We hire out sorting-conveyor modules. Their diverter gates bang all shift, get knocked in transport and are reset by every new customer.
We need a three-position pneumatic rack and pinion rotary actuator to turn those gates.

1. Volume is 3,000 a year, at a price aim of 170 dollars each.
2. Swing is 20 degrees end to end, with a firm middle stop at 10, within 2 degrees. Each end must reset on site with hand tools, by at least 3 degrees either way.
3. Theoretical torque is 2.8 N m at 10.3 bar, our highest pressure; we normally run 6 bar. It must start moving below 0.5 bar.
4. The shaft carries 111 N along its axis toward the body, and 1,112 N across it at the middle of its exposed length.
5. Play at the shaft is under 1.5 degrees. The stops take 4.5 mJ a move; our flow controls hold the load to that.
6. The unit fits 290 mm long by 52 mm front to back. The body is at most 40 mm high without the shaft. Mass is at most 0.65 kg.
7. Our gates fit a shaft of 9.50 to 9.525 mm that stands out 26.9 mm, with a 3/32 inch square key 18.3 mm long, and a pilot 22.2 mm across and 1.5 mm high.
8. Our frames use two #10 socket head screws, 31.75 mm apart across the shaft, heads sunk from either face. Others use two #10-24 holes, 25.4 mm apart along the shaft's direction, in a rear face 31.75 mm behind the shaft.
9. Air fittings are #10-32, all facing front. The gate may go slack when air is dumped.
10. Our strap-on magnetic switches must read the position from outside.
11. It works in dry, dusty warehouses. Our depot must be able to change a dented section with hand tools.

# The design

**What the gate asks for**

Two loads size this unit. Torque of 2.8 N m at 10.3 bar (1.03 MPa) fixes the product of piston area and pinion radius at 2,800 / 1.03, about 2,720 mm³. The 1,112 N across the shaft settles the shaft's material and its bushes, since the gate fixes its diameter. The swing is small, so stroke costs little length. The three positions and their adjustment cost far more.

**A piston that fits between two mounting screws**

The #10 screws stand 31.75 apart, and their 5.1 holes leave 26.65 between them for the pinion. A 16 mm bore (201 mm²) needs a pitch radius of 13.5; at module 0.8 that pinion is 28.6 across its tips and cuts into the screw holes. A 25 mm bore (491 mm²) needs only 5.5, which puts the tooth roots at 4.5, inside the 4.75 radius of the shaft. A 19.05 bore (285 mm²) with 24 teeth of module 0.8, radius 9.6, gives 285 × 1.03 × 9.6 = 2,820 N mm, or 2.82 N m. Two racks would share the force, but they double the cylinders, which works against the price aim.

**Holding the middle with air**

Centring springs would hold the middle, but they would take their force from every swing to an end. Instead, each side gets a second cylinder in line with the first. Its stop piston carries a rod that reaches through a middle head to the rack piston. With air behind both stop pistons, they seat on their heads and the rods trap the rack. Each holds 28.5 N a bar, as much as a main piston. With that air vented, the rack pushes the far stop piston back until it meets an adjuster. Air loss leaves the shaft free, which the brief allows.

One degree is 0.168 mm of rack travel, so length scatter matters. Each rod therefore screws into its piston, is set at assembly by up to 0.6 mm (3.6 degrees) each way, and is held by a low-strength thread locker. The middle contacts are metal on metal, so pressure doesn't shift it.

**End stops a customer can reset**

A slotted 1/4-28 screw with a jam nut sets each end. Its inner end is an 11 mm pad, too large for the cap's thread, so nobody can unscrew it into the air stream. The pad meets a nitrile bumper in the stop piston. With the adjuster backed out, a rubber ring on the rack piston meets the head after 2.45 mm, or 14.6 degrees. That gives 4.6 degrees outward from the normal 10, and the full 10 inward.

**A shaft for a hard-swung gate**

The bushes' middles are 24.4 apart. The side load acts 17.9 above the front one, so that bush carries 1,112 × 42.4 / 24.4 = 1,930 N, and the teeth add up to 150. Over 9.51 × 11.15 that is 20 MPa, under the 28 or so that an oil-filled iron-copper bush takes at a slow swing. Ball bearings would add cost and need room in the pilot. The shaft bends there at 1,112 × 17.9 / 84.4 = 236 MPa. Annealed 303 stainless yields near that, so the bar is cold drawn, to yield near 415. The pinion's keyseat sees 816 × 17.3 / 69 = 205 MPa, before its corners concentrate it.

A collar turned on the shaft, 14 across, takes the 111 N to the rear bush at about 3 MPa. A retaining ring would be one more piece and one more groove to cut. The pinion, hardened 42CrMo4, presses on against the collar, with a key for the torque.

**Teeth and the saddle behind them**

The rack is a 12.66 mm round C45 bar with a toothed flat and hardened teeth. Full pressure puts 294 N on them; over 9.1 mm of face, with the pinion's form factor of 0.34, that is about 120 MPa. The teeth also push apart with 294 × tan 20° = 107 N. A sintered bronze saddle behind the rack takes this. Its lips narrow the opening to 12.2, so the rack can't drop out toward the pinion. A roll pin from the rear holds the saddle.

The rack carries the pistons. At 18.6 across they stay 0.22 clear of the tube, and only their U-cups rub, which helps the low starting pressure.

**Cylinders that come off and let a switch see in**

The tubes are 304 stainless, 0.89 thick. Plain steel would screen the switches from the magnet ring in each rack piston. 6061-T6 would be light, but it would split at the flare, whose edge stretches by a fifth. Pressure alone stresses the wall only 11 MPa; the rest is for knocks.

A thread would weaken so thin a wall, and full-length tie rods would obstruct the switch straps. So one end is flared and clamped by a loose three-screw flange, and the other is rolled into a groove in its head or cap, wet with sealant. The loose flange lets each cylinder turn until its port faces front.

An even 120-degree screw pattern would break into the mounting counterbores. The front pair therefore sits 64 degrees each side of the ports and clears them by 0.77.

**Air without pipes**

A main port leads to the room round the stop rod and along it to the rack piston. A small U-cup keeps that air from the stop cylinder. A cap port leads past the adjuster to the stop piston. The space between stop piston and head breathes through a 1.5 hole. The gear cavity holds no pressure, so the shaft needs no air seal. The unit itself has no cables.

**What 3,000 a year pays for**

The block is milled from 6061 bar. A die casting would still need every bore and thread cut from six directions. In steel its 42 cm³ would weigh about 215 g more and break the mass limit. Heads, caps and pistons are turned aluminium.

All four flanges are alike, 12,000 a year, which pays for a metal injection mould. Their narrow side runs near 700 MPa from the screws. Annealed 420 stainless yields at about half that, so they are hardened and tempered, to yield near 1,200 MPa. The 6,000 adjusters are headed and thread rolled, since turning that pad from bar would make mostly chips. The front bush and saddle are pressed in dies. Seals, keys, pins, screws and the other bushes are stock items.

**Building it and mending it**

1. The saddle, its pin and the rear bush go into the block.
2. The rack goes in with one piston on; a gauge pin through the saddle's roll pin centres it, and the second piston is pinned.
3. The shaft and pinion drop into mesh, and the front bush is locked by a set screw.
4. The main cylinders, leak-tested beforehand, go on. A ball-end driver reaches their screws past the heads.
5. The stop pistons are held on their heads and each rod is screwed in until it touches. After the thread locker cures, the gauge pin comes out and the bumpers go in.
6. The stop cylinders follow. The ends are set under pressure and the nuts locked.

A dented stop cylinder comes off with three screws, a main one with six.

A new main cylinder can shift the middle, so its rod is set again as in step 5. At about 5 MPa, the locker lets go at 1.25 N m on the 6.8 mm of thread and 0.71 on the 2.3 mm of pilot, 1.96 N m in all. A 4 mm screwdriver gives that, with the piston in soft jaws. A permanent grade holds several times as much and would twist the blade.

**Against the list**

- **Volume and price:** not costed. The moulded flanges, headed adjusters, rolled joints, single rack and stock parts serve it.
- **Swing and end adjustment:** met; 20 degrees, with 4.6 outward and 10 inward at each end.
- **Middle within 2 degrees:** to be tested; the rods take up length scatter.
- **Torque:** met in theory, 2.82 N m. Friction lowers what the gate gets.
- **Start below 0.5 bar:** to be tested; 14.3 N must move three piston cups and a rod seal, or they need softer lips.
- **Shaft loads:** met by calculation for a steady load on the shaft and front bush, at 236 and 20 MPa; fatigue at the pinion's keyseat must be worked out before release, from how often the full side load comes. The block's 0.65 wall beside that bush is to be tested; if it yields, the bush must narrow below its pilot.
- **Play:** to be tested. Tooth thinning gives 0.36 degrees, clearances that open the mesh about 0.26, and the shaft's play along the rack 0.24.
- **Stop energy:** to be tested, above all at the middle, which has no rubber.
- **Size:** met; 263.6 long with adjusters backed out, 46.2 front to back with the label, body 34.8 high, or 36.3 with the pilot.
- **Mass:** estimated at 550 g, to be weighed.
- **Gate, frame and air interfaces:** met; shaft 9.51 by 26.9, key 2.38 by 18.3, pilot 22.21 by 1.5, screws 31.75 apart and sunk 5, rear holes 25.4 apart, four #10-32 ports to the front.
- **Switches:** to be tested; the magnet moves only 1.68 mm between positions. Your switches' hysteresis must be below that, or the sensing must move to the gate.
- **Environment:** dust at the unsealed shaft, and at the stop cylinders' vents, which draw in air, is to be tested; a wiper and filters are the remedy.
- **Depot repair:** met for a stop cylinder. For a main one, a screwdriver frees the rod at about 2 N m, and the rod is set with the gauge pin and locked afresh; whether this low-strength grade holds and seals under the gate's blows is to be tested.

Three weak spots remain. The end stops rest on rubber, so their angle moves a little with pressure and must be set at working pressure. The counterbores leave only 0.58 of wall at the block's ends; if transport knocks break it, the block must grow longer, for which there is room. The flange's narrow side runs near 700 MPa from its screws, and once hardened it would crack before it bent, so their 1.36 N m must not be exceeded.

design.py (build123d, millimetres) builds the pieces and their assembly, and ends with product, the parts list, where each made piece names the folder of its shop programs. Its other words: bodies: what moves as one, the first standing still; joins: how the copies of a body hold; joints: a tree, each at 0 in the pose drawn; after: joints that move first; flexible: thin and springy; stops: copies that meet at the end of a range; couples: gears, screws, belts and cables; order: each copy with the way it comes from, and how far; show: about six seconds of the product at work; stands: false if it is held, hung or bolted down; mounted: what a wall, door or bench holds; set: formed after fitting; yearly: how many are made in a year; spec: the ratings, loads, sizes and flows of such a product; drives: what moves each axis; tools: tool points with their payload. Part 1 of 2:

FILE: design.py
"""Three-position pneumatic rack and pinion rotary actuator: 3/4 inch bore, one rack, 20 degrees, middle stop at 10."""

from math import acos, cos, degrees, pi, radians, sin, sqrt, tan

from build123d import *


# Threads, Unified inch series: major diameter, pitch, tap drill
INCH = 25.4
UNC_6 = (3.5, INCH / 32, 2.7)  # #6-32, flange screws
UNC_8 = (4.17, INCH / 32, 3.45)  # #8-32, bearing set screw
UNC_10 = (4.83, INCH / 24, 3.8)  # #10-24, mounting holes
UNF_10 = (4.83, INCH / 32, 4.05)  # #10-32, air ports and stop rods
UNF_QUARTER = (6.35, INCH / 28, 5.45)  # 1/4-28, adjusters
DRILL_POINT = 140
LEAD_IN = 0.3
ROOT_R = 0.5  # inside corners of hardened pieces
PINION_PRESS = 0.02  # interference between two ground faces
BUSH_PRESS = 0.04  # a bought bush is sold this much over its seat
BUSH_CLOSURE = 0.03  # and this much over in its bore, which closes to size when it is pressed in
PLAY = 0.04  # clearance of the running and slip fits, with the bushes pressed in

# Block
BLOCK_X, BLOCK_Y, BLOCK_Z = 41.1, 46, 34.8
BACK_Y = 31.75
FRONT_Y = BACK_Y - BLOCK_Y
TUBE_Y, TUBE_Z = 13.2, BLOCK_Z / 2
EDGE_BREAK = 0.2
MOUNT_PITCH, MOUNT_D, MOUNT_CBORE_D = 31.75, 5.1, 8.2  # for #10 socket head cap screws, ASME B18.3
MOUNT_CBORE_DEPTH = 5  # sinks their 4.83 high heads
FOOT_PITCH, FOOT_THREAD, FOOT_DEPTH = 25.4, 9.7, 11.5  # #10-24 holes in the back face
SET_SCREW_X, SET_SCREW_Z = -6.5, 30.4
CAVITY_D, CAVITY_Z = 21.2, 10.2  # room for the pinion
KNOCK_OUT_D = 13  # hole under the rear bush
RACK_WAY_D = 16
FLARE_SEAT_D, FLARE_SEAT_DEPTH = 25.1, 0.4  # centres the main tube
FLANGE_THREAD, FLANGE_HOLE_DEPTH = 8, 9.3
LABEL_D, LABEL_T, LABEL_Z = 16, 0.2, 12.4

# Gearing
MODULE = 0.8
TEETH, PRESSURE_ANGLE = 24, 20
BACKLASH = 0.06  # taken off the pinion's teeth
PITCH_R = MODULE * TEETH / 2
TOOTH_PITCH = pi * MODULE
SWING = 10  # degrees each side of the middle stop
MM_PER_DEGREE = radians(PITCH_R)
STROKE = SWING * MM_PER_DEGREE
PINION_W, HUB_D, HUB_L = 9.5, 16, 2  # its hub runs on the front bush when the shaft is pulled
PINION_L = PINION_W + HUB_L
PINION_Z = TUBE_Z - PINION_W / 2
PINION_BORE, PINION_CHAMFER = 9.55, 0.4  # it passes over the output end to its seat
PINION_KEY_W, PINION_KEY_L, PINION_KEYSEAT_DEPTH, KEYWAY_DEPTH = 3, 10, 1.8, 1.5  # DIN 6885 A 3 x 3 x 10
KEYWAY_R = PINION_BORE / 2 + KEYWAY_DEPTH
PINION_KEY_INSET = 0.5  # toward the rear, where the shaft is bent least

# Shaft and its bushes
SHAFT_BORE = 9.55
SHAFT_D = SHAFT_BORE - PLAY  # 3/8 inch, +0 / -0.001, and nowhere thinner
SHAFT_OUT, SHAFT_CHAMFER = 26.9, 0.5
REAR_BORE, REAR_BUSH_SEAT, REAR_BUSH_L = 11.11, 15.88, 9.53  # sleeve bearing 7/16 x 5/8 x 3/8 inch
COLLAR_D, COLLAR_T = 14, 2  # carries the shaft's thrust to the rear bush
COLLAR_Z = PINION_Z - COLLAR_T
REAR_BUSH_Z = COLLAR_Z - REAR_BUSH_L
JOURNAL_D = REAR_BORE - PLAY
JOURNAL_L, SHOULDER_R, SEAT_L = 9, 0.3, 11  # the pinion stops on the collar
SEAT_AT = JOURNAL_L + COLLAR_T
SHAFT_Z = COLLAR_Z - JOURNAL_L
SHAFT_L = BLOCK_Z + SHAFT_OUT - SHAFT_Z
KEY_W, KEY_L, KEY_INSET, KEYSEAT_DEPTH = 2.38, 18.3, 2, 1.35  # 3/32 inch square key, ANSI B17.1
KEY_PRESS = 0.02  # both keys sit tight in the shaft
KEY_AT = SHAFT_L - KEY_INSET - KEY_L / 2
PINION_KEY_AT = SEAT_AT + PINION_KEY_INSET + PINION_KEY_L / 2
SEAT_D = PINION_BORE + PINION_PRESS
KEYSEATS = ((SHAFT_D, KEY_AT, KEY_L, KEY_W - KEY_PRESS, KEYSEAT_DEPTH),
            (SEAT_D, PINION_KEY_AT, PINION_KEY_L, PINION_KEY_W - KEY_PRESS, PINION_KEYSEAT_DEPTH))
PILOT_BORE, PILOT_H, PILOT_CHAMFER = 22.25, 1.5, 0.5
PILOT_D = PILOT_BORE - PLAY  # 7/8 inch pilot
END_FLOAT = 0.2
FRONT_BUSH_Z = PINION_Z + PINION_L + END_FLOAT
FRONT_BUSH_L = BLOCK_Z + PILOT_H - FRONT_BUSH_Z
NOTCH_W, NOTCH_Y = 4.4, -7  # the set screw turns the bush until the notch's closed end meets it
SET_SCREW_L, SET_SCREW_HEX = 6.35, 1.98  # #8-32 x 1/4, ASME B18.3

# Rack and its support
BORE = 19.05  # 3/4 inch
SUPPORT_D = BORE - PLAY
SUPPORT_BORE, SUPPORT_L, SUPPORT_LIP = 12.7, 25.4, 1.8  # a saddle; its lips reach this far past the rack's axis
SUPPORT_PIN_L, SUPPORT_PIN_SUNK = 10, 1.8  # a roll pin through the block's back holds and clocks it
PIN_SEAT_D, PIN_SEAT_DEPTH = 3.2, 2.3  # clear of that pin's side and end, so that the saddle stays on the back of its bore
SETTING_D, SETTING_DEPTH = 1.5, 2.5  # a gauge pin through that roll pin holds the rack centred at assembly
RACK_D = SUPPORT_BORE - PLAY
RACK_L, RACK_GAPS = 52, 19  # between the pistons
RACK_PITCH_LINE = TUBE_Y - PITCH_R
RACK_END_L, SOCKET_D, SOCKET_DEPTH, SOCKET_CHAMFER = 10, 8, 11.5, 0.6
ROLL_PIN_D, ROLL_PIN_L, ROLL_PIN_AT, PIN_MOUTH_D = 3, 16, 5, 3.8  # ISO 8752

# Pistons
PISTON_CHAMFER, PISTON_LAND = 0.5, 3.5
RACK_PISTON_D, RACK_PISTON_L = 18.6, 24.5  # the rack carries it, and only its U-cup touches the tube
STOP_PISTON_D, STOP_PISTON_L = 18.9, 14.7
GROOVE_D, CUP_H, CUP_GROOVE_W = 12.7, 3.2, 3.8  # U-cup 1/2 x 3/4 x 1/8 inch
LIP_PRELOAD = 0.2  # a free lip stands this far past the face that it seals
MAGNET_D, MAGNET_W, MAGNET_SLIT, MAGNET_GROOVE_W, MAGNET_AT = 18.3, 4, 0.5, 4.2, 11
BOSS_D, BOSS_H, BARB_D, BARB_H = 9, 2.5, 9.6, 0.8  # the stop rod bears on the boss, metal on metal
BUMPER_RING_D, BUMPER_RING_ID = 15.9, 8.7  # meets the head when the adjuster is backed out
BUMPER_SEAT_D, BUMPER_D, BUMPER_T, BUMPER_SUNK = 11, 11.3, 3.5, 2
RELIEF_D, RELIEF_DEPTH = 16.4, 0.6  # keeps the vent open under a seated stop piston
ROD_PILOT_DEPTH, ROD_ENTERS = 3.6, 2.3  # a reamed pilot centres the rod in its piston
ROD_THREAD_L = 8.8  # the rod doesn't bottom: it is set on this thread by up to 0.6 each way, then bonded
ROD_NECK_D, ROD_NECK_W, ROD_CHAMFER = 3.7, 2, 0.6

# Tubes and flanges
TUBE_D = 20.83  # 0.82 inch
WALL = (TUBE_D - BORE) / 2
MAIN_TUBE_L, STOP_TUBE_L = 41.3, 31.8
FLARE_D, FLARE_T = 25, 0.8  # the wall, turned outward and thinned by the stretch
FLARE_ROOT_R = 0.4
FLARE_MOUTH_R = FLARE_ROOT_R + FLARE_T  # leads the U-cup in
ROLL_AT, ROLL_DEPTH, ROLL_R = 1.8, 0.55, 1  # the rolled groove, from the tube's end
BEAD_R = ROLL_R + WALL
ROLL_CENTRE = TUBE_D / 2 - ROLL_DEPTH + ROLL_R
SPIGOT_D, SPIGOT_L, SPIGOT_CHAMFER = 19, 5, 0.5
FLANGE_D, FLANGE_FLAT, FLANGE_T = 37, 12, 4.3
FLANGE_SIDE, FLANGE_SIDE_R, FLANGE_TIP_R, FLANGE_CORNER_R, FLANGE_EDGE_R = 14, 45, 3, 0.5, 0.3
FLANGE_BORE, FLANGE_HOLE_D = 21, 3.8
BOLT_CIRCLE, FRONT_BOLT, BACK_BOLT = 30, 64, 180  # degrees from the ports; the front pair clears the counterbores
# A flange clamps its flare and stands clear of the face: its screws get 1.36 N m (12 in lbf), no more, and have a locking patch
SCREW_L, SCREW_HEAD_D, SCREW_HEAD_H, SCREW_HEX = 11.1, 5.74, 3.5, 2.78  # #6-32 x 7/16, ASME B18.3

# Middle head
HEAD_D, HEAD_T, NECK_L, NECK_R, RIM_CHAMFER = 34.8, 10.7, 1.1, 0.8, 0.4
HEAD_FACE = NECK_L + HEAD_T
HEAD_PORT_AT = NECK_L + HEAD_T / 2
SPOT_D, HEAD_SPOT_DEPTH = 8.3, 0.6
HEAD_PORT_THREAD = 6.5
NOSE_L = 7.4  # centres the stop tube
NOSE_END = HEAD_FACE + NOSE_L
ROD_BORE, ROD_WAY_D = 6.35, 8
ROD_PLAY = 0.06  # with the bush pressed in
ROD_D = ROD_BORE - ROD_PLAY
ROD_BUSH_D, ROD_BUSH_L = 11.11, 6.35  # sleeve bearing 1/4 x 7/16 x 1/4 inch
ROD_SEAL_D, ROD_SEAL_H, ROD_SEAL_POCKET = 9.5, 2.4, 2.9  # U-cup 1/4 x 3/8 x 3/32 inch
AIR_SLOT_W, AIR_SLOT_DEPTH = 2, 1  # lets the air past a seated bumper ring
VENT_D, VENT_R, VENT_ANGLE, VENT_AT = 1.5, 7.1, 120, 9.5
VENT_ALONG, VENT_ACROSS = NOSE_END - VENT_AT + VENT_D, HEAD_D / 2 - VENT_R

# End cap and adjuster
CAP_D, CAP_T, CAP_CHAMFER, CAP_PORT_AT, CAP_SPOT_DEPTH = 22.2, 10.2, 0.7, 4.7, 0.85
CAP_PORT_THREAD = 6  # less the tap's lead, full thread for a #10-32 fitting with a stud of 4.5
CAP_PORT_DEPTH = 8.6  # drilled through to the adjuster's hole, on the air's side of the thread seal
AIRWAY_D, AIRWAY_R = 2, 5.2  # from the port to the stop piston
THREAD_SEAL_D, THREAD_SEAL_ID, THREAD_SEAL_T = 8.5, 5.8, 2  # as stretched on the adjuster, snug in its pocket
THREAD_SEAL_POCKET = 1.8  # the ring overfills it, so that the nut forces rubber down to the thread's root
SEAL_RING_D, SEAL_RING_ID, SEAL_RING_T = 11.1, 6.5, 0.5
NUT_AF, NUT_H = 11.1, 4  # 1/4-28 jam nut, ASME B18.2.2, locked at 4 N m
ADJUSTER_L = 31.75
ADJUSTER_END_D, ADJUSTER_END_L = 5.2, 2.4  # passes through the threads of cap and nut
PAD_D, PAD_T = 11, 2  # spreads the load on the bumper, and keeps the adjuster from being screwed out
SHANK_D, SHANK_L = 5.75, 1.4  # left unrolled under the pad
PAD_POCKET_D, PAD_POCKET = 13, 2
SHANK_WAY_D, SHANK_WAY = 6.5, 4  # clears the shank until the pad seats
SLOT_W, SLOT_DEPTH = 1, 1.6  # for a screwdriver, in the adjusters and the stop rods

# Stations along the tube axis, each side of the shaft
MAIN_TUBE_X = BLOCK_X / 2 - FLARE_SEAT_DEPTH
HEAD_X = MAIN_TUBE_X + MAIN_TUBE_L
STOP_TUBE_X = HEAD_X + HEAD_FACE
CAP_X = STOP_TUBE_X + STOP_TUBE_L
CAP_END_X = CAP_X + CAP_T
RACK_PISTON_X = RACK_L / 2
STOP_PISTON_X = HEAD_X + NOSE_END
RACK_BUMPER_X = RACK_PISTON_X + RACK_PISTON_L
STOP_BUMPER_X = STOP_PISTON_X + STOP_PISTON_L - BUMPER_SUNK
ROD_X = RACK_BUMPER_X + BOSS_H
ROD_L = STOP_PISTON_X + RELIEF_DEPTH + ROD_ENTERS - ROD_X  # its setting in the piston gives the middle position
ADJUSTER_X = STOP_BUMPER_X + BUMPER_T + STROKE  # its setting gives the end position

RIGHT, LEFT = 1, -1
SIDES = (RIGHT, LEFT)
BASE = (Align.CENTER, Align.CENTER, Align.MIN)
TOP = (Align.CENTER, Align.CENTER, Align.MAX)
BOLT_SPOTS = [(BOLT_CIRCLE / 2 * cos(a), BOLT_CIRCLE / 2 * sin(a)) for a in map(radians, (FRONT_BOLT, BACK_BOLT, -FRONT_BOLT))]
BOLTS = len(BOLT_SPOTS)


def station(side, x):
    """A plane across the tube axis: its z points outward, its x toward the ports."""
    return Plane((side * x, TUBE_Y, TUBE_Z), x_dir=(0, -1, 0), z_dir=(side, 0, 0))


def rims(part, d):
    """The circular edges of diameter d."""
    return part.edges().filter_by(GeomType.CIRCLE).filter_by(lambda e: abs(2 * e.radius - d) < 1e-4)


def point_length(d):
    return d / 2 / tan(radians(DRILL_POINT / 2))


def drilled(d, depth, thread_d=0, thread_depth=0, flat=False):
    """The room of a blind hole, mouth on z = 0, down -z, with its thread at the major diameter."""
    with BuildPart(mode=Mode.PRIVATE) as hole:
        Cylinder(d / 2, depth, align=TOP)
        if not flat:
            with Locations((0, 0, -depth)):
                Cone(0, d / 2, point_length(d), align=TOP)
        if thread_d:
            Cylinder(thread_d / 2, thread_depth, align=TOP)
    return hole.part


def pin_mouth():
    """The room of the countersink that leads a roll pin in; its mouth is on z = 0."""
    return Cone(0, PIN_MOUTH_D / 2, PIN_MOUTH_D / 2, align=TOP, mode=Mode.PRIVATE)


def ring(outer, inner, width, z=0):
    """A plain ring from z upward: a washer, or a groove's room."""
    with BuildPart(mode=Mode.PRIVATE) as band:
        with BuildSketch(Plane.XY.offset(z)):
            Circle(outer / 2)
            Circle(inner / 2, mode=Mode.SUBTRACT)
        extrude(amount=width)
    return band.part


def roll_groove():
    """The room in a spigot that the tube is rolled into; the shoulder is on z = 0."""
    with BuildPart(mode=Mode.PRIVATE) as groove:
        with BuildSketch(Plane.XZ) as section:
            with Locations((ROLL_CENTRE, -ROLL_AT)):
                Circle(BEAD_R)
            Rectangle(SPIGOT_D + 0.2, 4 * SPIGOT_L, mode=Mode.INTERSECT)
        revolve(section.sketch, Axis.Z)
    return groove.part


def make_block():
    back = Plane((0, BACK_Y, TUBE_Z), x_dir=(0, 0, 1), z_dir=(0, 1, 0))
    with BuildPart() as block:
        with Locations((0, FRONT_Y, 0)):
            Box(BLOCK_X, BLOCK_Y, BLOCK_Z, align=(Align.CENTER, Align.MIN, Align.MIN))
        chamfer(block.edges().filter_by(Plane.XY) + block.edges().filter_by(Axis.Z), EDGE_BREAK)

        # Shaft bore: front bush, pinion, rear bush
        with Locations((0, 0, BLOCK_Z)):
            Hole(PILOT_BORE / 2, BLOCK_Z - FRONT_BUSH_Z)
            Hole(CAVITY_D / 2, BLOCK_Z - CAVITY_Z)
            Hole(REAR_BUSH_SEAT / 2, BLOCK_Z - REAR_BUSH_Z)
            Hole(KNOCK_OUT_D / 2)
        chamfer(rims(block, PILOT_BORE).sort_by(Axis.Z)[-1], LEAD_IN)
        chamfer(rims(block, REAR_BUSH_SEAT).sort_by(Axis.Z)[-1], LEAD_IN)

        # Rack bore, with a shoulder for the support
        with Locations(station(RIGHT, BLOCK_X / 2)):
            Hole(BORE / 2, (BLOCK_X + SUPPORT_L) / 2)
            Hole(RACK_WAY_D / 2)
        for side in SIDES:
            with Locations(station(side, BLOCK_X / 2)):
                Hole(FLARE_SEAT_D / 2, FLARE_SEAT_DEPTH)
                with Locations(*BOLT_SPOTS):
                    add(drilled(UNC_6[2], FLANGE_HOLE_DEPTH, UNC_6[0], FLANGE_THREAD), mode=Mode.SUBTRACT)
        chamfer(rims(block, BORE).sort_by(Axis.X)[-1], LEAD_IN)

        # Pin of the rack support
        with Locations(back):
            CounterSinkHole(ROLL_PIN_D / 2, PIN_MOUTH_D / 2, BACK_Y - TUBE_Y, 90)

        # Mounting holes
        for face in (Plane.XY.offset(BLOCK_Z), Plane.XY.reverse()):
            with Locations(face), GridLocations(MOUNT_PITCH, 0, 2, 1):
                CounterBoreHole(MOUNT_D / 2, MOUNT_CBORE_D / 2, MOUNT_CBORE_DEPTH)
        with Locations(back), GridLocations(FOOT_PITCH, 0, 2, 1):
            add(drilled(UNC_10[2], FOOT_DEPTH, UNC_10[0], FOOT_THREAD), mode=Mode.SUBTRACT)

        # Set screw of the front bush
        with Locations(Plane((SET_SCREW_X, FRONT_Y, SET_SCREW_Z), z_dir=(0, -1, 0))):
            Hole(UNC_8[0] / 2, -FRONT_Y)
    return block.part


def make_shaft():
    with BuildPart() as shaft:
        Cylinder(SHAFT_D / 2, SHAFT_L, align=BASE)
        Cylinder(SEAT_D / 2, SEAT_AT + SEAT_L, align=BASE)
        Cylinder(JOURNAL_D / 2, JOURNAL_L, align=BASE)
        with Locations((0, 0, JOURNAL_L)):
            Cylinder(COLLAR_D / 2, COLLAR_T, align=BASE)
        fillet([rims(shaft, JOURNAL_D).sort_by(Axis.Z)[-1], rims(shaft, SEAT_D).sort_by(Axis.Z)[0]], SHOULDER_R)
        chamfer(rims(shaft, COLLAR_D), EDGE_BREAK)
        ends = shaft.edges().filter_by(GeomType.CIRCLE).sort_by(Axis.Z)
        chamfer([ends[0], ends[-1]], SHAFT_CHAMFER)

        # Keyseats of the output and of the pinion, in line
        for d, at, length, width, depth in KEYSEATS:
            with BuildSketch(Plane((0, d / 2, at), x_dir=(0, 0, 1), z_dir=(0, 1, 0))):
                SlotOverall(length, width)
            extrude(amount=-depth, mode=Mode.SUBTRACT)
    return shaft.part


def flank(centre, way):
    """Points of one involute flank, from the base circle to the tip, of the tooth at that angle."""
    alpha = radians(PRESSURE_ANGLE)
    base_r, tip_r = PITCH_R * cos(alpha), PITCH_R + MODULE
    half = (TOOTH_PITCH / 2 - BACKLASH) / (2 * PITCH_R) + tan(alpha) - alpha
    radii = [base_r + (tip_r - base_r) * (k / 5) ** 1.5 for k in range(6)]
    rolls = [acos(min(base_r / r, 1)) for r in radii]
    return [Vector(r, 0).rotate(Axis.Z, centre + way * degrees(half - tan(a) + a)) for r, a in zip(radii, rolls)]


def make_pinion():
    root_r, tip_r, step = PITCH_R - 1.25 * MODULE, PITCH_R + MODULE, 360 / TEETH
    with BuildPart() as pinion:
        with BuildSketch():
            with BuildLine():
                for k in range(TEETH):
                    rising, falling, following = flank(k * step, -1), flank(k * step, 1), flank((k + 1) * step, -1)
                    feet = [points[0].normalized() * root_r for points in (falling, following)]
                    Spline(rising)
                    RadiusArc(rising[-1], falling[-1], -tip_r)
                    Spline(falling)
                    Line(falling[0], feet[0])
                    RadiusArc(feet[0], feet[1], -root_r)
                    Line(feet[1], following[0])
            make_face()
        extrude(amount=PINION_W)
        with BuildSketch(Plane.XZ):  # the teeth slide into mesh endways
            for z, way in ((0, 1), (PINION_W, -1)):
                Polygon((tip_r - 2 * LEAD_IN, z - way * LEAD_IN), (tip_r + LEAD_IN, z - way * LEAD_IN), (tip_r + LEAD_IN, z + way * 2 * LEAD_IN), align=None)
        revolve(axis=Axis.Z, mode=Mode.SUBTRACT)
        Cylinder(HUB_D / 2, PINION_L, align=BASE)
        fillet(rims(pinion, HUB_D).sort_by(Axis.Z)[0], ROOT_R)
        Hole(PINION_BORE / 2)
        chamfer(rims(pinion, PINION_BORE) + rims(pinion, HUB_D).sort_by(Axis.Z)[-1:], PINION_CHAMFER)

        # Keyway, under a tooth
        with BuildSketch():
            RectangleRounded(KEYWAY_R, PINION_KEY_W, ROOT_R, align=(Align.MIN, Align.CENTER))
        extrude(amount=PINION_L, mode=Mode.SUBTRACT)
    return pinion.part


def sleeve(outer, bore, length, top_chamfer=LEAD_IN):
    """A bush with its four edges chamfered."""
    with BuildPart(mode=Mode.PRIVATE) as bush:
        Cylinder(outer / 2, length, align=BASE)
        Hole(bore / 2)
        chamfer(bush.edges().group_by(Axis.Z)[0], LEAD_IN)
        chamfer(bush.edges().group_by(Axis.Z)[-1], top_chamfer)
    return bush.part


def make_front_bush():
    with BuildPart() as bush:
        add(sleeve(PILOT_D, SHAFT_BORE, FRONT_BUSH_L, PILOT_CHAMFER))
        with BuildSketch(Plane((SET_SCREW_X, NOTCH_Y, SET_SCREW_Z - FRONT_BUSH_Z), x_dir=(1, 0, 0), z_dir=(0, -1, 0))):
            Circle(NOTCH_W / 2)
            Rectangle(PILOT_D, NOTCH_W, align=(Align.MAX, Align.CENTER))
        extrude(amount=PILOT_D, mode=Mode.SUBTRACT)
    return bush.part


def make_rack_support():
    with BuildPart() as support:
        add(sleeve(SUPPORT_D, SUPPORT_BORE, SUPPORT_L))
        with Locations((SUPPORT_LIP, 0, 0)):  # open toward the pinion
            Box(BORE, BORE, SUPPORT_L, align=(Align.MIN, Align.CENTER, Align.MIN), mode=Mode.SUBTRACT)

        # Seat of its pin, and the gauge pin's way to the rack
        with Locations(Plane((-SUPPORT_D / 2, 0, SUPPORT_L / 2), z_dir=(-1, 0, 0))):
            CounterBoreHole(SETTING_D / 2, PIN_SEAT_D / 2, PIN_SEAT_DEPTH, SUPPORT_D / 2)
            add(pin_mouth(), mode=Mode.SUBTRACT)
    return support.part


def make_rack():
    tip, root = RACK_PITCH_LINE + MODULE, RACK_PITCH_LINE - 1.25 * MODULE
    slope = tan(radians(PRESSURE_ANGLE))
    with BuildPart() as rack:
        Cylinder(RACK_D / 2, RACK_L)
        Cylinder((SOCKET_D - PLAY) / 2, RACK_L + 2 * RACK_END_L)
        ends = rims(rack, SOCKET_D - PLAY).sort_by(Axis.Z)
        chamfer(rims(rack, RACK_D) + [ends[0], ends[-1]], PISTON_CHAMFER)
        fillet(rims(rack, SOCKET_D - PLAY).sort_by(Axis.Z)[1:-1], ROOT_R)
        with Locations((tip, 0, 0)):
            Box(RACK_D, RACK_D, RACK_L + RACK_END_L, align=(Align.MIN, Align.CENTER, Align.CENTER), mode=Mode.SUBTRACT)

        # Tooth gaps, one on the middle
        wide, narrow = TOOTH_PITCH / 4 + MODULE * slope, TOOTH_PITCH / 4 - 1.25 * MODULE * slope
        with BuildSketch(Plane.XZ):
            with GridLocations(0, TOOTH_PITCH, 1, RACK_GAPS):
                Polygon((root, -narrow), (tip, -wide), (tip, wide), (root, narrow), align=None)
        extrude(amount=RACK_D, both=True, mode=Mode.SUBTRACT)
        with Locations(Plane.YZ), GridLocations(0, RACK_L + 2 * ROLL_PIN_AT, 1, 2):
            Hole(ROLL_PIN_D / 2)
        with Locations(Plane.YZ.offset((SOCKET_D - PLAY) / 2)), GridLocations(0, RACK_L + 2 * ROLL_PIN_AT, 1, 2):
            add(pin_mouth(), mode=Mode.SUBTRACT)

        # Timing hole for the gauge pin, behind the middle gap
        with Locations(Plane((-RACK_D / 2, 0, 0), z_dir=(-1, 0, 0))):
            add(drilled(SETTING_D, SETTING_DEPTH), mode=Mode.SUBTRACT)
    return rack.part


def piston(d, length):
    """What both kinds of piston share: the body, with the U-cup's groove near its outer end."""
    with BuildPart(mode=Mode.PRIVATE) as body:
        Cylinder(d / 2, length, align=BASE)
        chamfer(rims(body, d), PISTON_CHAMFER)
        add(ring(BORE, GROOVE_D, CUP_GROOVE_W, length - PISTON_LAND - CUP_GROOVE_W), mode=Mode.SUBTRACT)
    return body.part


def make_rack_piston():
    with BuildPart() as body:
        add(piston(RACK_PISTON_D, RACK_PISTON_L))
        add(ring(BORE, GROOVE_D, MAGNET_GROOVE_W, MAGNET_AT), mode=Mode.SUBTRACT)

        # Boss, with a barb that keeps the bumper ring on
        with Locations((0, 0, RACK_PISTON_L + BOSS_H)):
            Cylinder(BOSS_D / 2, BOSS_H, align=TOP)
            Cylinder(BARB_D / 2, BARB_H, align=TOP)
        chamfer(rims(body, BARB_D).sort_by(Axis.Z)[-1], PISTON_CHAMFER)

        # Socket for the rack
        with Locations(Plane.XY.reverse()):
            add(drilled(SOCKET_D, SOCKET_DEPTH), mode=Mode.SUBTRACT)
        chamfer(rims(body, SOCKET_D).sort_by(Axis.Z)[0], SOCKET_CHAMFER)
        with Locations(Plane.YZ.offset(RACK_PISTON_D / 2) * Pos(0, ROLL_PIN_AT)):
            Hole(ROLL_PIN_D / 2)
            add(pin_mouth(), mode=Mode.SUBTRACT)
    return body.part


def make_stop_piston():
    with BuildPart() as body:
        add(piston(STOP_PISTON_D, STOP_PISTON_L))
        with Locations((0, 0, STOP_PISTON_L)):
            Hole(BUMPER_SEAT_D / 2, BUMPER_SUNK)
        chamfer(rims(body, BUMPER_SEAT_D).sort_by(Axis.Z)[-1], LEAD_IN)
        Cylinder(RELIEF_D / 2, RELIEF_DEPTH, align=BASE, mode=Mode.SUBTRACT)

        # Pilot and thread of the rod, open to a screwdriver until the bumper goes in
        with Locations(Plane.XY.offset(RELIEF_DEPTH).reverse()):
            add(drilled(ROD_BORE, ROD_PILOT_DEPTH), mode=Mode.SUBTRACT)
        chamfer(rims(body, ROD_BORE).sort_by(Axis.Z)[0], LEAD_IN)
        Hole(UNF_10[0] / 2)
    return body.part


def make_stop_rod():
    with BuildPart() as rod:
        Cylinder(ROD_D / 2, ROD_L, align=BASE)
        chamfer(rims(rod, ROD_D).sort_by(Axis.Z)[0], ROD_CHAMFER)
        with Locations((0, 0, ROD_L)):
            Cylinder(UNF_10[0] / 2, ROD_THREAD_L, align=BASE)
        chamfer(rims(rod, UNF_10[0]).sort_by(Axis.Z)[-1], ROD_CHAMFER)
        add(ring(ROD_D, ROD_NECK_D, ROD_NECK_W, ROD_L), mode=Mode.SUBTRACT)
        with Locations((0, 0, ROD_L + ROD_THREAD_L)):
            Box(ROD_D, SLOT_W, SLOT_DEPTH, align=TOP, mode=Mode.SUBTRACT)
    return rod.part


def make_bumper():
    with BuildPart() as bumper:
        Cylinder(BUMPER_D / 2, BUMPER_T, align=BASE)
    return bumper.part


def make_bumper_ring():
    return ring(BUMPER_RING_D, BUMPER_RING_ID, BUMPER_T)


def tube(length):
    """A cylinder tube as finished: flared at z = 0, rolled into its spigot's groove near the other end."""
    with BuildPart(mode=Mode.PRIVATE) as barrel:
        with BuildSketch(Plane.XZ) as wall:
            with Locations((BORE / 2, 0)):
                Rectangle(WALL, length, align=Align.MIN)
                Rectangle((FLARE_D - BORE) / 2, FLARE_T, align=Align.MIN)
            fillet(wall.vertices().sort_by_distance((BORE / 2, 0))[0], FLARE_MOUTH_R)
            fillet(wall.vertices().sort_by_distance((TUBE_D / 2, FLARE_T))[0], FLARE_ROOT_R)
            with Locations((ROLL_CENTRE, length - ROLL_AT)):
                Circle(BEAD_R)
                Circle(ROLL_R, mode=Mode.SUBTRACT)
            with Locations((TUBE_D / 2, length / 2)):
                Rectangle(TUBE_D, length, align=Align.MIN, mode=Mode.SUBTRACT)
            with Locations((0, length)):
                Rectangle(TUBE_D, length, align=Align.MIN, mode=Mode.SUBTRACT)
        revolve(wall.sketch, Axis.Z)
    return barrel.part


def make_main_tube():
    return tube(MAIN_TUBE_L)


def make_stop_tube():
    return tube(STOP_TUBE_L)


def make_flange():
    with BuildPart() as flange:
        with BuildSketch() as outline:
            Circle(FLANGE_D / 2)
            for way in (1, -1):  # two bowed sides, and a flat one toward the shaft
                with Locations(Rot(0, 0, way * (FRONT_BOLT + BACK_BOLT) / 2) * Pos(FLANGE_SIDE - FLANGE_SIDE_R, 0) * Rot(0, 0, 180)):
                    Circle(FLANGE_SIDE_R, mode=Mode.INTERSECT)
            with Locations((FLANGE_FLAT, 0)):
                Rectangle(FLANGE_D, FLANGE_D, align=(Align.MIN, Align.CENTER), mode=Mode.SUBTRACT)
            fillet(outline.vertices().sort_by(Axis.X)[:-2], FLANGE_TIP_R)
            fillet(outline.vertices().sort_by(Axis.X)[-2:], FLANGE_CORNER_R)
        extrude(amount=FLANGE_T)
        fillet(flange.edges().group_by(Axis.Z)[-1], FLANGE_EDGE_R)
        Hole(FLANGE_BORE / 2)
        chamfer(rims(flange, FLANGE_BORE), LEAD_IN)  # clears the root of the flare
        with Locations(*BOLT_SPOTS):
            Hole(FLANGE_HOLE_D / 2)
    return flange.part


def make_middle_head():
    with BuildPart() as head:
        Cylinder(SPIGOT_D / 2, SPIGOT_L, align=TOP)
        Cylinder(TUBE_D / 2, NECK_L, align=BASE)
        with Locations((0, 0, NECK_L)):
            Cylinder(HEAD_D / 2, HEAD_T, align=BASE)
        with Locations((0, 0, HEAD_FACE)):
            Cylinder(SPIGOT_D / 2, NOSE_L, align=BASE)
        chamfer(rims(head, HEAD_D), RIM_CHAMFER)
        fillet(rims(head, TUBE_D).sort_by(Axis.Z)[-1], NECK_R)
        ends = rims(head, SPIGOT_D).sort_by(Axis.Z)
        chamfer([ends[0], ends[-1]], SPIGOT_CHAMFER)
        add(roll_groove(), mode=Mode.SUBTRACT)
        with Locations((0, 0, -SPIGOT_L)):
            Box(TUBE_D, AIR_SLOT_W, AIR_SLOT_DEPTH, align=BASE, mode=Mode.SUBTRACT)

        # Rod bush, rod seal, and the air's way along the rod
        with Locations((0, 0, NOSE_END)):
            Hole(ROD_BUSH_D / 2, ROD_BUSH_L)
            Hole(ROD_SEAL_D / 2, ROD_BUSH_L + ROD_SEAL_POCKET)
            Hole(ROD_WAY_D / 2)
        chamfer([rims(head, d).sort_by(Axis.Z)[-1] for d in (ROD_BUSH_D, ROD_SEAL_D)], LEAD_IN)
        with Locations(*BOLT_SPOTS):
            Hole(UNC_6[0] / 2)

        # Main port, #10-32 UNF
        with Locations(Plane((HEAD_D / 2 - HEAD_SPOT_DEPTH, 0, HEAD_PORT_AT), z_dir=(1, 0, 0))):
            Cylinder(SPOT_D / 2, HEAD_SPOT_DEPTH, align=BASE, mode=Mode.SUBTRACT)
            add(drilled(UNF_10[2], HEAD_D / 2 - HEAD_SPOT_DEPTH, UNF_10[0], HEAD_PORT_THREAD, flat=True), mode=Mode.SUBTRACT)

        # Vent of the room before the stop piston
        with Locations(Rot(0, 0, VENT_ANGLE)):
            with Locations((VENT_R, 0, NOSE_END)):
                add(drilled(VENT_D, VENT_ALONG), mode=Mode.SUBTRACT)
            with Locations(Plane((HEAD_D / 2, 0, VENT_AT), z_dir=(1, 0, 0))):
                add(drilled(VENT_D, VENT_ACROSS), mode=Mode.SUBTRACT)
    return head.part


def make_end_cap():
    with BuildPart() as cap:
        Cylinder(SPIGOT_D / 2, SPIGOT_L, align=TOP)
        Cylinder(CAP_D / 2, CAP_T, align=BASE)
        chamfer(rims(cap, CAP_D).sort_by(Axis.Z)[0], CAP_CHAMFER)
        chamfer(rims(cap, CAP_D).sort_by(Axis.Z)[-1], RIM_CHAMFER)
        chamfer(rims(cap, SPIGOT_D).sort_by(Axis.Z)[0], SPIGOT_CHAMFER)
        add(roll_groove(), mode=Mode.SUBTRACT)
        with Locations((0, 0, CAP_T)):
            Hole(THREAD_SEAL_D / 2, THREAD_SEAL_POCKET)
            Hole(UNF_QUARTER[0] / 2)
        chamfer(rims(cap, THREAD_SEAL_D).sort_by(Axis.Z)[-1], LEAD_IN)
        with Locations((0, 0, -SPIGOT_L)):
            Cylinder(PAD_POCKET_D / 2, PAD_POCKET, align=BASE, mode=Mode.SUBTRACT)
            Cylinder(SHANK_WAY_D / 2, SHANK_WAY, align=BASE, mode=Mode.SUBTRACT)

        # Auxiliary port, #10-32 UNF, and its airway past the adjuster
        with Locations(Plane((CAP_D / 2 - CAP_SPOT_DEPTH, 0, CAP_PORT_AT), z_dir=(1, 0, 0))):
            Cylinder(SPOT_D / 2, CAP_SPOT_DEPTH, align=BASE, mode=Mode.SUBTRACT)
            add(drilled(UNF_10[2], CAP_PORT_DEPTH, UNF_10[0], CAP_PORT_THREAD, flat=True), mode=Mode.SUBTRACT)
        with Locations(Plane((AIRWAY_R, 0, -SPIGOT_L), z_dir=(0, 0, -1))):
            add(drilled(AIRWAY_D, SPIGOT_L + CAP_PORT_AT), mode=Mode.SUBTRACT)
    return cap.part


def make_adjuster():
    with BuildPart() as screw:
        Cylinder(PAD_D / 2, PAD_T, align=BASE)
        chamfer(rims(screw, PAD_D), LEAD_IN)
        with Locations((0, 0, PAD_T)):
            Cylinder(SHANK_D / 2, SHANK_L, align=BASE)
        fillet(rims(screw, SHANK_D).sort_by(Axis.Z)[0], LEAD_IN)
        with Locations((0, 0, PAD_T + SHANK_L)):
            Cylinder(UNF_QUARTER[0] / 2, ADJUSTER_L - PAD_T - SHANK_L - ADJUSTER_END_L, align=BASE)
        chamfer(rims(screw, UNF_QUARTER[0]).sort_by(Axis.Z)[-1], SPIGOT_CHAMFER)
        with Locations((0, 0, ADJUSTER_L)):
            Cylinder(ADJUSTER_END_D / 2, ADJUSTER_END_L, align=TOP)
            chamfer(rims(screw, ADJUSTER_END_D).sort_by(Axis.Z)[-1], LEAD_IN)
            Box(UNF_QUARTER[0], SLOT_W, SLOT_DEPTH, align=TOP, mode=Mode.SUBTRACT)
    return screw.part


# Bought parts


def make_flange_screw():
    with BuildPart() as screw:
        Cylinder(SCREW_HEAD_D / 2, SCREW_HEAD_H, align=BASE)
        fillet(rims(screw, SCREW_HEAD_D).sort_by(Axis.Z)[-1], 0.4)
        Cylinder(UNC_6[0] / 2, SCREW_L, align=TOP)
        chamfer(rims(screw, UNC_6[0]).sort_by(Axis.Z)[0], 0.4)
        with BuildSketch(Plane.XY.offset(SCREW_HEAD_H)):
            RegularPolygon(SCREW_HEX / 2, 6, major_radius=False)
        extrude(amount=-0.55 * SCREW_HEAD_H, mode=Mode.SUBTRACT)
    return screw.part


def make_set_screw():
    with BuildPart() as screw:
        Cylinder(UNC_8[0] / 2, SET_SCREW_L, align=TOP)
        chamfer(rims(screw, UNC_8[0]).sort_by(Axis.Z)[0], 0.8)
        with BuildSketch():
            RegularPolygon(SET_SCREW_HEX / 2, 6, major_radius=False)
        extrude(amount=-SET_SCREW_HEX, mode=Mode.SUBTRACT)
    return screw.part


def make_jam_nut():
    with BuildPart() as nut:
        Cylinder(NUT_AF / sqrt(3) + 0.05, NUT_H, align=BASE)
        chamfer(nut.edges().filter_by(GeomType.CIRCLE), 0.7)
        with BuildSketch():
            RegularPolygon(NUT_AF / 2, 6, major_radius=False, rotation=30)
        extrude(amount=NUT_H, mode=Mode.INTERSECT)
        Hole(UNF_QUARTER[0] / 2)
    return nut.part


def spring_pin(length):
    """As fitted: it is sold 3.3 to 3.5 across, and its slot closes in the hole."""
    with BuildPart(mode=Mode.PRIVATE) as pin:
        Cylinder(ROLL_PIN_D / 2, length)
        chamfer(rims(pin, ROLL_PIN_D), LEAD_IN)
        Hole(0.3 * ROLL_PIN_D)
        Box(0.12 * ROLL_PIN_D, ROLL_PIN_D, length, align=(Align.CENTER, Align.MAX, Align.CENTER), mode=Mode.SUBTRACT)
    return pin.part


def make_roll_pin():
    return spring_pin(ROLL_PIN_L)


def make_support_pin():
    return spring_pin(SUPPORT_PIN_L)


def u_cup(inner, outer, height):
    """A U-cup with its heel on z = 0 and its free lips toward +z."""
    r0, r1, w = inner / 2, outer / 2, (outer - inner) / 2
    with BuildPart(mode=Mode.PRIVATE) as cup:
        with BuildSketch(Plane.XZ) as section:
            Polygon((r0 + 0.04 * w, 0), (r1 - 0.04 * w, 0), (r1 - 0.04 * w, 0.4 * height), (r1 + LIP_PRELOAD, 0.85 * height), (r1 - 0.05 * w, height), (r1 - 0.25 * w, height),
                    (r1 - 0.42 * w, 0.45 * height), (r0 + 0.42 * w, 0.45 * height),
                    (r0 + 0.25 * w, height), (r0 + 0.05 * w, height), (r0 - LIP_PRELOAD, 0.85 * height), (r0 + 0.04 * w, 0.4 * height), align=None)
        revolve(section.sketch, Axis.Z)
    return cup.part


def make_piston_cup():
    return u_cup(GROOVE_D, BORE, CUP_H)


def make_rod_seal():
    return u_cup(ROD_BORE, ROD_SEAL_D, ROD_SEAL_H)


def make_rod_bush():
    return sleeve(ROD_BUSH_D + BUSH_PRESS, ROD_BORE + BUSH_CLOSURE, ROD_BUSH_L)


def make_rear_bush():
    return sleeve(REAR_BUSH_SEAT + BUSH_PRESS, REAR_BORE + BUSH_CLOSURE, REAR_BUSH_L)


def make_magnet():
    with BuildPart() as magnet:
        add(ring(MAGNET_D, GROOVE_D, MAGNET_W))
        Box(MAGNET_D, MAGNET_SLIT, MAGNET_W, align=(Align.MIN, Align.CENTER, Align.MIN), mode=Mode.SUBTRACT)
    return magnet.part


def make_thread_seal():
    return ring(THREAD_SEAL_D, THREAD_SEAL_ID, THREAD_SEAL_T)


def make_seal_ring():
    return ring(SEAL_RING_D, SEAL_RING_ID, SEAL_RING_T)


def square_key(width, length):
    """A key with round ends that lies along x, its underside on z = 0."""
    with BuildPart(mode=Mode.PRIVATE) as key:
        with BuildSketch():
            SlotOverall(length, width)
        extrude(amount=width)
        chamfer(key.edges().filter_by(Plane.XY), EDGE_BREAK)
    return key.part


def make_key():
    return square_key(KEY_W, KEY_L)


def make_pinion_key():
    return square_key(PINION_KEY_W, PINION_KEY_L)


def make_label():
    with BuildPart() as label:
        Cylinder(LABEL_D / 2, LABEL_T, align=BASE)
    return label.part


def both(x):
    """The right and the left place at that station."""
    return [station(side, x).location for side in SIDES]

if __name__ == "__main__":
    flange_stations = (MAIN_TUBE_X + FLARE_T, STOP_TUBE_X + FLARE_T)
    cup_stations = [end - PISTON_LAND - CUP_GROOVE_W for end in (RACK_PISTON_X + RACK_PISTON_L, STOP_PISTON_X + STOP_PISTON_L)]
    rack_piston, roll_pin, magnet, cup, bumper_ring = make_rack_piston(), make_roll_pin(), make_magnet(), make_piston_cup(), make_bumper_ring()
    main_tube, stop_tube, flange, screw = make_main_tube(), make_stop_tube(), make_flange(), make_flange_screw()
    head, rod_seal, rod_bush = make_middle_head(), make_rod_seal(), make_rod_bush()
    stop_piston, stop_rod, bumper, cap = make_stop_piston(), make_stop_rod(), make_bumper(), make_end_cap()
    adjuster, thread_seal, seal_ring, nut = make_adjuster(), make_thread_seal(), make_seal_ring(), make_jam_nut()
    assembly = Compound(children=[
        Location((0, 0, 0)) * make_block(),  # Block-1
        Location((0, 0, REAR_BUSH_Z)) * make_rear_bush(),  # Rear bush-1
        Location((0, 0, FRONT_BUSH_Z)) * make_front_bush(),  # Front bush-1
        Location((SET_SCREW_X, NOTCH_Y - SET_SCREW_L, SET_SCREW_Z), (90, 0, 0)) * make_set_screw(),  # Set screw-1
        station(RIGHT, -SUPPORT_L / 2).location * make_rack_support(),  # Rack support-1
        Location((0, TUBE_Y + SUPPORT_D / 2 - SUPPORT_PIN_SUNK + SUPPORT_PIN_L / 2, TUBE_Z), (90, 0, 0)) * make_support_pin(),  # Support pin-1
        Location((0, FRONT_Y, LABEL_Z), (90, 0, 0)) * make_label(),  # Label-1
        Location((0, 0, SHAFT_Z)) * make_shaft(),  # Shaft-1
        Location((0, 0, PINION_Z), (0, 0, 90)) * make_pinion(),  # Pinion-1
        Location((0, SEAT_D / 2 - PINION_KEYSEAT_DEPTH, SHAFT_Z + PINION_KEY_AT), (-90, 0, 90)) * make_pinion_key(),  # Pinion key-1
        Location((0, SHAFT_D / 2 - KEYSEAT_DEPTH, SHAFT_Z + KEY_AT), (-90, 0, 90)) * make_key(),  # Key-1
        station(RIGHT, 0).location * make_rack(),  # Rack-1
        *[place * rack_piston for place in both(RACK_PISTON_X)],  # Rack piston
        *[place * Rot(0, 90, 90) * roll_pin for place in both(RACK_PISTON_X + ROLL_PIN_AT)],  # Roll pin
        *[place * magnet for place in both(RACK_PISTON_X + MAGNET_AT)],  # Magnet
        *[place * cup for x in cup_stations for place in both(x)],  # Piston cup
        *[place * bumper_ring for place in both(RACK_BUMPER_X)],  # Bumper ring
        *[place * main_tube for place in both(MAIN_TUBE_X)],  # Main tube
        *[place * stop_tube for place in both(STOP_TUBE_X)],  # Stop tube
        *[place * flange for x in flange_stations for place in both(x)],  # Flange
        *[place * Pos(spot) * screw for x in flange_stations for place in both(x + FLANGE_T) for spot in BOLT_SPOTS],  # Flange screw
        *[place * head for place in both(HEAD_X)],  # Middle head
        *[place * Rot(180, 0, 0) * rod_seal for place in both(STOP_PISTON_X - ROD_BUSH_L)],  # Rod seal
        *[place * rod_bush for place in both(STOP_PISTON_X - ROD_BUSH_L)],  # Rod bush
        *[place * stop_piston for place in both(STOP_PISTON_X)],  # Stop piston
        *[place * stop_rod for place in both(ROD_X)],  # Stop rod
        *[place * bumper for place in both(STOP_BUMPER_X)],  # Bumper
        *[place * cap for place in both(CAP_X)],  # End cap
        *[place * adjuster for place in both(ADJUSTER_X)],  # Adjuster
        *[place * thread_seal for place in both(CAP_END_X - THREAD_SEAL_POCKET)],  # Thread seal
        *[place * seal_ring for place in both(CAP_END_X)],  # Seal ring
        *[place * nut for place in both(CAP_END_X + SEAL_RING_T)],  # Jam nut
    ])


def thread(size, male, start, end):
    return {"male": male, "d": size[0], "pitch": size[1], "from": list(start), "to": list(end)}


def screws_of(flange):
    return [f"Flange screw-{BOLTS * (flange - 1) + k + 1}" for k in range(BOLTS)]


def put(copies, way=None, travel=None):
    step = {"put": [copies] if isinstance(copies, str) else copies}
    return {**step, "from": way, "travel": travel} if way else step


def rack_piston_steps(n, out):
    return [put(f"Rack piston-{n}"), put(f"Magnet-{n}", out, 20), put(f"Piston cup-{n}", out, 15), put(f"Bumper ring-{n}", out, 10)]


def main_cylinder_steps(n, side):
    """Rolled and leak-tested aside. It turns under its loose flange to aim the port; a straight ball-end driver passes the head at 8 degrees."""
    out = [side, 0, 0]
    return [
        {"group": f"head {n}", "steps": [put(f"Middle head-{n}"), put(f"Rod seal-{n}", out, 15), put(f"Rod bush-{n}", out, 12)]},
        {"group": f"main cylinder {n}", "steps": [put(f"Main tube-{n}"), put(f"Flange-{n}", out, 45), put(f"@head {n}", out, 12)]},
        put(f"@main cylinder {n}", out, 45),
        put(screws_of(n), out, 15),
    ]


def stop_piston_steps(n, side):
    """The rod goes in wet with thread locker, which also seals it."""
    out, inward = [side, 0, 0], [-side, 0, 0]
    return [
        {"group": f"stop piston {n}", "steps": [put(f"Stop piston-{n}"), put(f"Stop rod-{n}", inward, 14), put(f"Piston cup-{n + 2}", out, 15)]},
        put(f"@stop piston {n}", out, 35),
    ]


def stop_cylinder_steps(n, side):
    """Rolled and leak-tested aside, like the main cylinder."""
    out, inward = [side, 0, 0], [-side, 0, 0]
    return [
        put(f"Bumper-{n}", out, 10),
        {"group": f"cap {n}", "steps": [put(f"End cap-{n}"), put(f"Adjuster-{n}", inward, 35), put(f"Thread seal-{n}", out, 20),
                                        put(f"Seal ring-{n}", out, 20), put(f"Jam nut-{n}", out, 20)]},
        {"group": f"stop cylinder {n}", "steps": [put(f"Stop tube-{n}"), put(f"Flange-{n + 2}", out, 35), put(f"@cap {n}", out, 12)]},
        put(f"@stop cylinder {n}", out, 35),
        put(screws_of(n + 2), out, 15),
    ]


def air(side, port, chamber):
    """The air's way from a port to its piston; each is a station and a distance from the tube axis."""
    start, end = ([side * x, TUBE_Y - r, TUBE_Z] for x, r in (port, chamber))
    return {"of": "air", "bar": RATED_BAR, "in": start, "out": end, "bore": 1.5}


WORKING_BAR, RATED_BAR = 6, 10.3
NEWTONS_PER_BAR = pi / 4 * BORE**2 / 10
TORQUE_PER_BAR = NEWTONS_PER_BAR * PITCH_R / 1000
TOP_SPEED = 3500  # degrees a second, unloaded
CYLINDER = {"rated": WORKING_BAR * NEWTONS_PER_BAR, "peak": RATED_BAR * NEWTONS_PER_BAR, "speed": TOP_SPEED * MM_PER_DEGREE, "brake": False}
VENTED = {"right stop": STROKE, "left stop": STROKE}
CENTRED = {"rack": 0, "right stop": 0, "left stop": 0}
ALUMINIUM, SCREW_STEEL = "aluminium 6061-T6", "alloy steel"

product = {
    "name": "Three-position pneumatic rack and pinion rotary actuator",
    "yearly": 3000,
    "pieces": {
        "Block": {"folder": "block", "material": ALUMINIUM, "finish": "anodised aluminium"},
        "Shaft": {"folder": "shaft", "material": "stainless steel 303", "finish": "stainless steel"},  # cold-drawn bar
        "Pinion": {"folder": "pinion", "material": "alloy steel 42CrMo4", "finish": "steel"},
        "Front bush": {"folder": "front_bush", "material": "sintered steel", "finish": "grey cast iron"},
        "Rear bush": {"bought": "sintered iron-copper bush 7/16 x 5/8 x 3/8 inch, SAE 863, oil-filled", "material": "sintered steel", "finish": "grey cast iron", "grams": 5.9},
        "Rack": {"folder": "rack", "material": "steel C45", "finish": "steel"},
        "Rack support": {"folder": "rack_support", "material": "sintered bronze", "finish": "bronze"},
        "Rack piston": {"folder": "rack_piston", "material": ALUMINIUM, "finish": "aluminium"},
        "Stop piston": {"folder": "stop_piston", "material": ALUMINIUM, "finish": "aluminium",
                        "threads": [thread(UNF_10, False, (0, 0, RELIEF_DEPTH + ROD_PILOT_DEPTH), (0, 0, STOP_PISTON_L - BUMPER_SUNK))]},
        "Stop rod": {"folder": "stop_rod", "material": "stainless steel 303", "finish": "stainless steel",
                     "threads": [thread(UNF_10, True, (0, 0, ROD_L + ROD_NECK_W), (0, 0, ROD_L + ROD_THREAD_L))]},
        "Bumper": {"folder": "bumper", "material": "rubber NBR", "finish": "black rubber"},
        "Bumper ring": {"folder": "bumper_ring", "material": "rubber NBR", "finish": "black rubber"},
        "Main tube": {"folder": "main_tube", "material": "stainless steel 304", "finish": "stainless steel", "set": True},
        "Stop tube": {"folder": "stop_tube", "material": "stainless steel 304", "finish": "stainless steel", "set": True},
        "Flange": {"folder": "flange", "material": "stainless steel 420", "finish": "stainless steel"},
        "Middle head": {"folder": "middle_head", "material": ALUMINIUM, "finish": "anodised aluminium"},
        "End cap": {"folder": "end_cap", "material": ALUMINIUM, "finish": "anodised aluminium",
                    "threads": [thread(UNF_QUARTER, False, (0, 0, SHANK_WAY - SPIGOT_L), (0, 0, CAP_T - THREAD_SEAL_POCKET))]},
        "Adjuster": {"folder": "adjuster", "material": "cold-heading steel C10C", "finish": "zinc steel",
                     "threads": [thread(UNF_QUARTER, True, (0, 0, PAD_T + SHANK_L), (0, 0, ADJUSTER_L - ADJUSTER_END_L))]},
        "Flange screw": {"bought": "socket head cap screw #6-32 x 7/16, with locking patch, ASME B18.3", "material": SCREW_STEEL, "finish": "blackened steel", "grams": 1.4,
                         "threads": [thread(UNC_6, True, (0, 0, 0), (0, 0, -SCREW_L))]},
        "Set screw": {"bought": "socket set screw #8-32 x 1/4, flat point, with locking patch, ASME B18.3", "material": SCREW_STEEL, "finish": "blackened steel", "grams": 0.5,
                      "threads": [thread(UNC_8, True, (0, 0, 0), (0, 0, -SET_SCREW_L))]},
        "Jam nut": {"bought": "hexagon jam nut 1/4-28, ASME B18.2.2", "material": "steel", "finish": "zinc steel", "grams": 2.3,
                    "threads": [thread(UNF_QUARTER, False, (0, 0, 0), (0, 0, NUT_H))]},
        "Roll pin": {"bought": "slotted spring pin ISO 8752 3 x 16, heavy duty, 6.32 kN", "material": "spring steel", "finish": "oiled spring steel", "grams": 0.53, "flexible": True},
        "Support pin": {"bought": "slotted spring pin ISO 8752 3 x 10, heavy duty, 6.32 kN", "material": "spring steel", "finish": "oiled spring steel", "grams": 0.33, "flexible": True},
        "Pinion key": {"bought": "parallel key DIN6885 A 3 x 3 x 10, steel C45", "material": "steel C45", "finish": "bright steel", "grams": 0.66},
        "Key": {"bought": "square key 3/32 x 3/32 x 0.72 inch, round ends, ANSI B17.1", "material": "steel C45", "finish": "bright steel", "grams": 0.8},
        "Piston cup": {"bought": "pneumatic U-cup seal 1/2 x 3/4 x 1/8 inch, nitrile, 17 bar", "material": "rubber NBR", "finish": "black rubber", "grams": 0.5},
        "Rod seal": {"bought": "pneumatic U-cup rod seal 1/4 x 3/8 x 3/32 inch, nitrile, 17 bar", "material": "rubber NBR", "finish": "black rubber", "grams": 0.1},
        "Rod bush": {"bought": "sintered bronze bush 1/4 x 7/16 x 1/4 inch, SAE 841", "material": "sintered bronze", "finish": "bronze", "grams": 2.7},
        "Magnet": {"bought": "flexible piston magnet, split ring 18.3 x 12.7 x 4, ferrite bonded in nitrile", "material": "rubber NBR", "finish": "dark brown rubber", "grams": 2},
        "Thread seal": {"bought": "thread seal for 1/4-28, flat nitrile ring 5 x 8 x 2", "material": "rubber NBR", "finish": "black rubber", "grams": 0.1},
        "Seal ring": {"bought": "shim washer 1/4 x 7/16 x 0.020 inch", "material": "steel", "finish": "blackened steel", "grams": 0.25},
        "Label": {"bought": "self-adhesive foil label, 16 round, unprinted", "material": "PET", "finish": "aluminium", "grams": 0.05},
    },
    "bodies": {
        "frame": ["Block-1"],
        "shaft": ["Shaft-1", "Pinion-1", "Pinion key-1", "Key-1"],
        "rack": ["Rack-1", *[f"{name}-{n}" for name in ("Rack piston", "Roll pin", "Magnet", "Piston cup", "Bumper ring") for n in (1, 2)]],
        "right stop": ["Stop piston-1", "Stop rod-1", "Piston cup-3", "Bumper-1"],
        "left stop": ["Stop piston-2", "Stop rod-2", "Piston cup-4", "Bumper-2"],
    },
    "joins": [
        ["Rear bush-1", "Block-1", "press"],
        ["Support pin-1", "Block-1", "press"],
        ["Label-1", "Block-1", "glue"],
        ["Pinion-1", "Shaft-1", "press"],
        ["Pinion key-1", "Shaft-1", "press"],
        ["Key-1", "Shaft-1", "press"],
        *[join for n in (1, 2) for join in (
            [f"Roll pin-{n}", f"Rack piston-{n}", "press"],
            [f"Roll pin-{n}", "Rack-1", "press"],
            [f"Bumper ring-{n}", f"Rack piston-{n}", "press"],  # stretched over the barb
            [f"Bumper-{n}", f"Stop piston-{n}", "press"],
            [f"Stop rod-{n}", f"Stop piston-{n}", "glue"],  # set on its thread, and bonded
            [f"Rod bush-{n}", f"Middle head-{n}", "press"],
            # Rolled hard into a groove that is wet with anaerobic sealant; such cylinders have no O-ring there
            [f"Main tube-{n}", f"Middle head-{n}", "crimp"],
            [f"Stop tube-{n}", f"End cap-{n}", "crimp"],
        )],
    ],
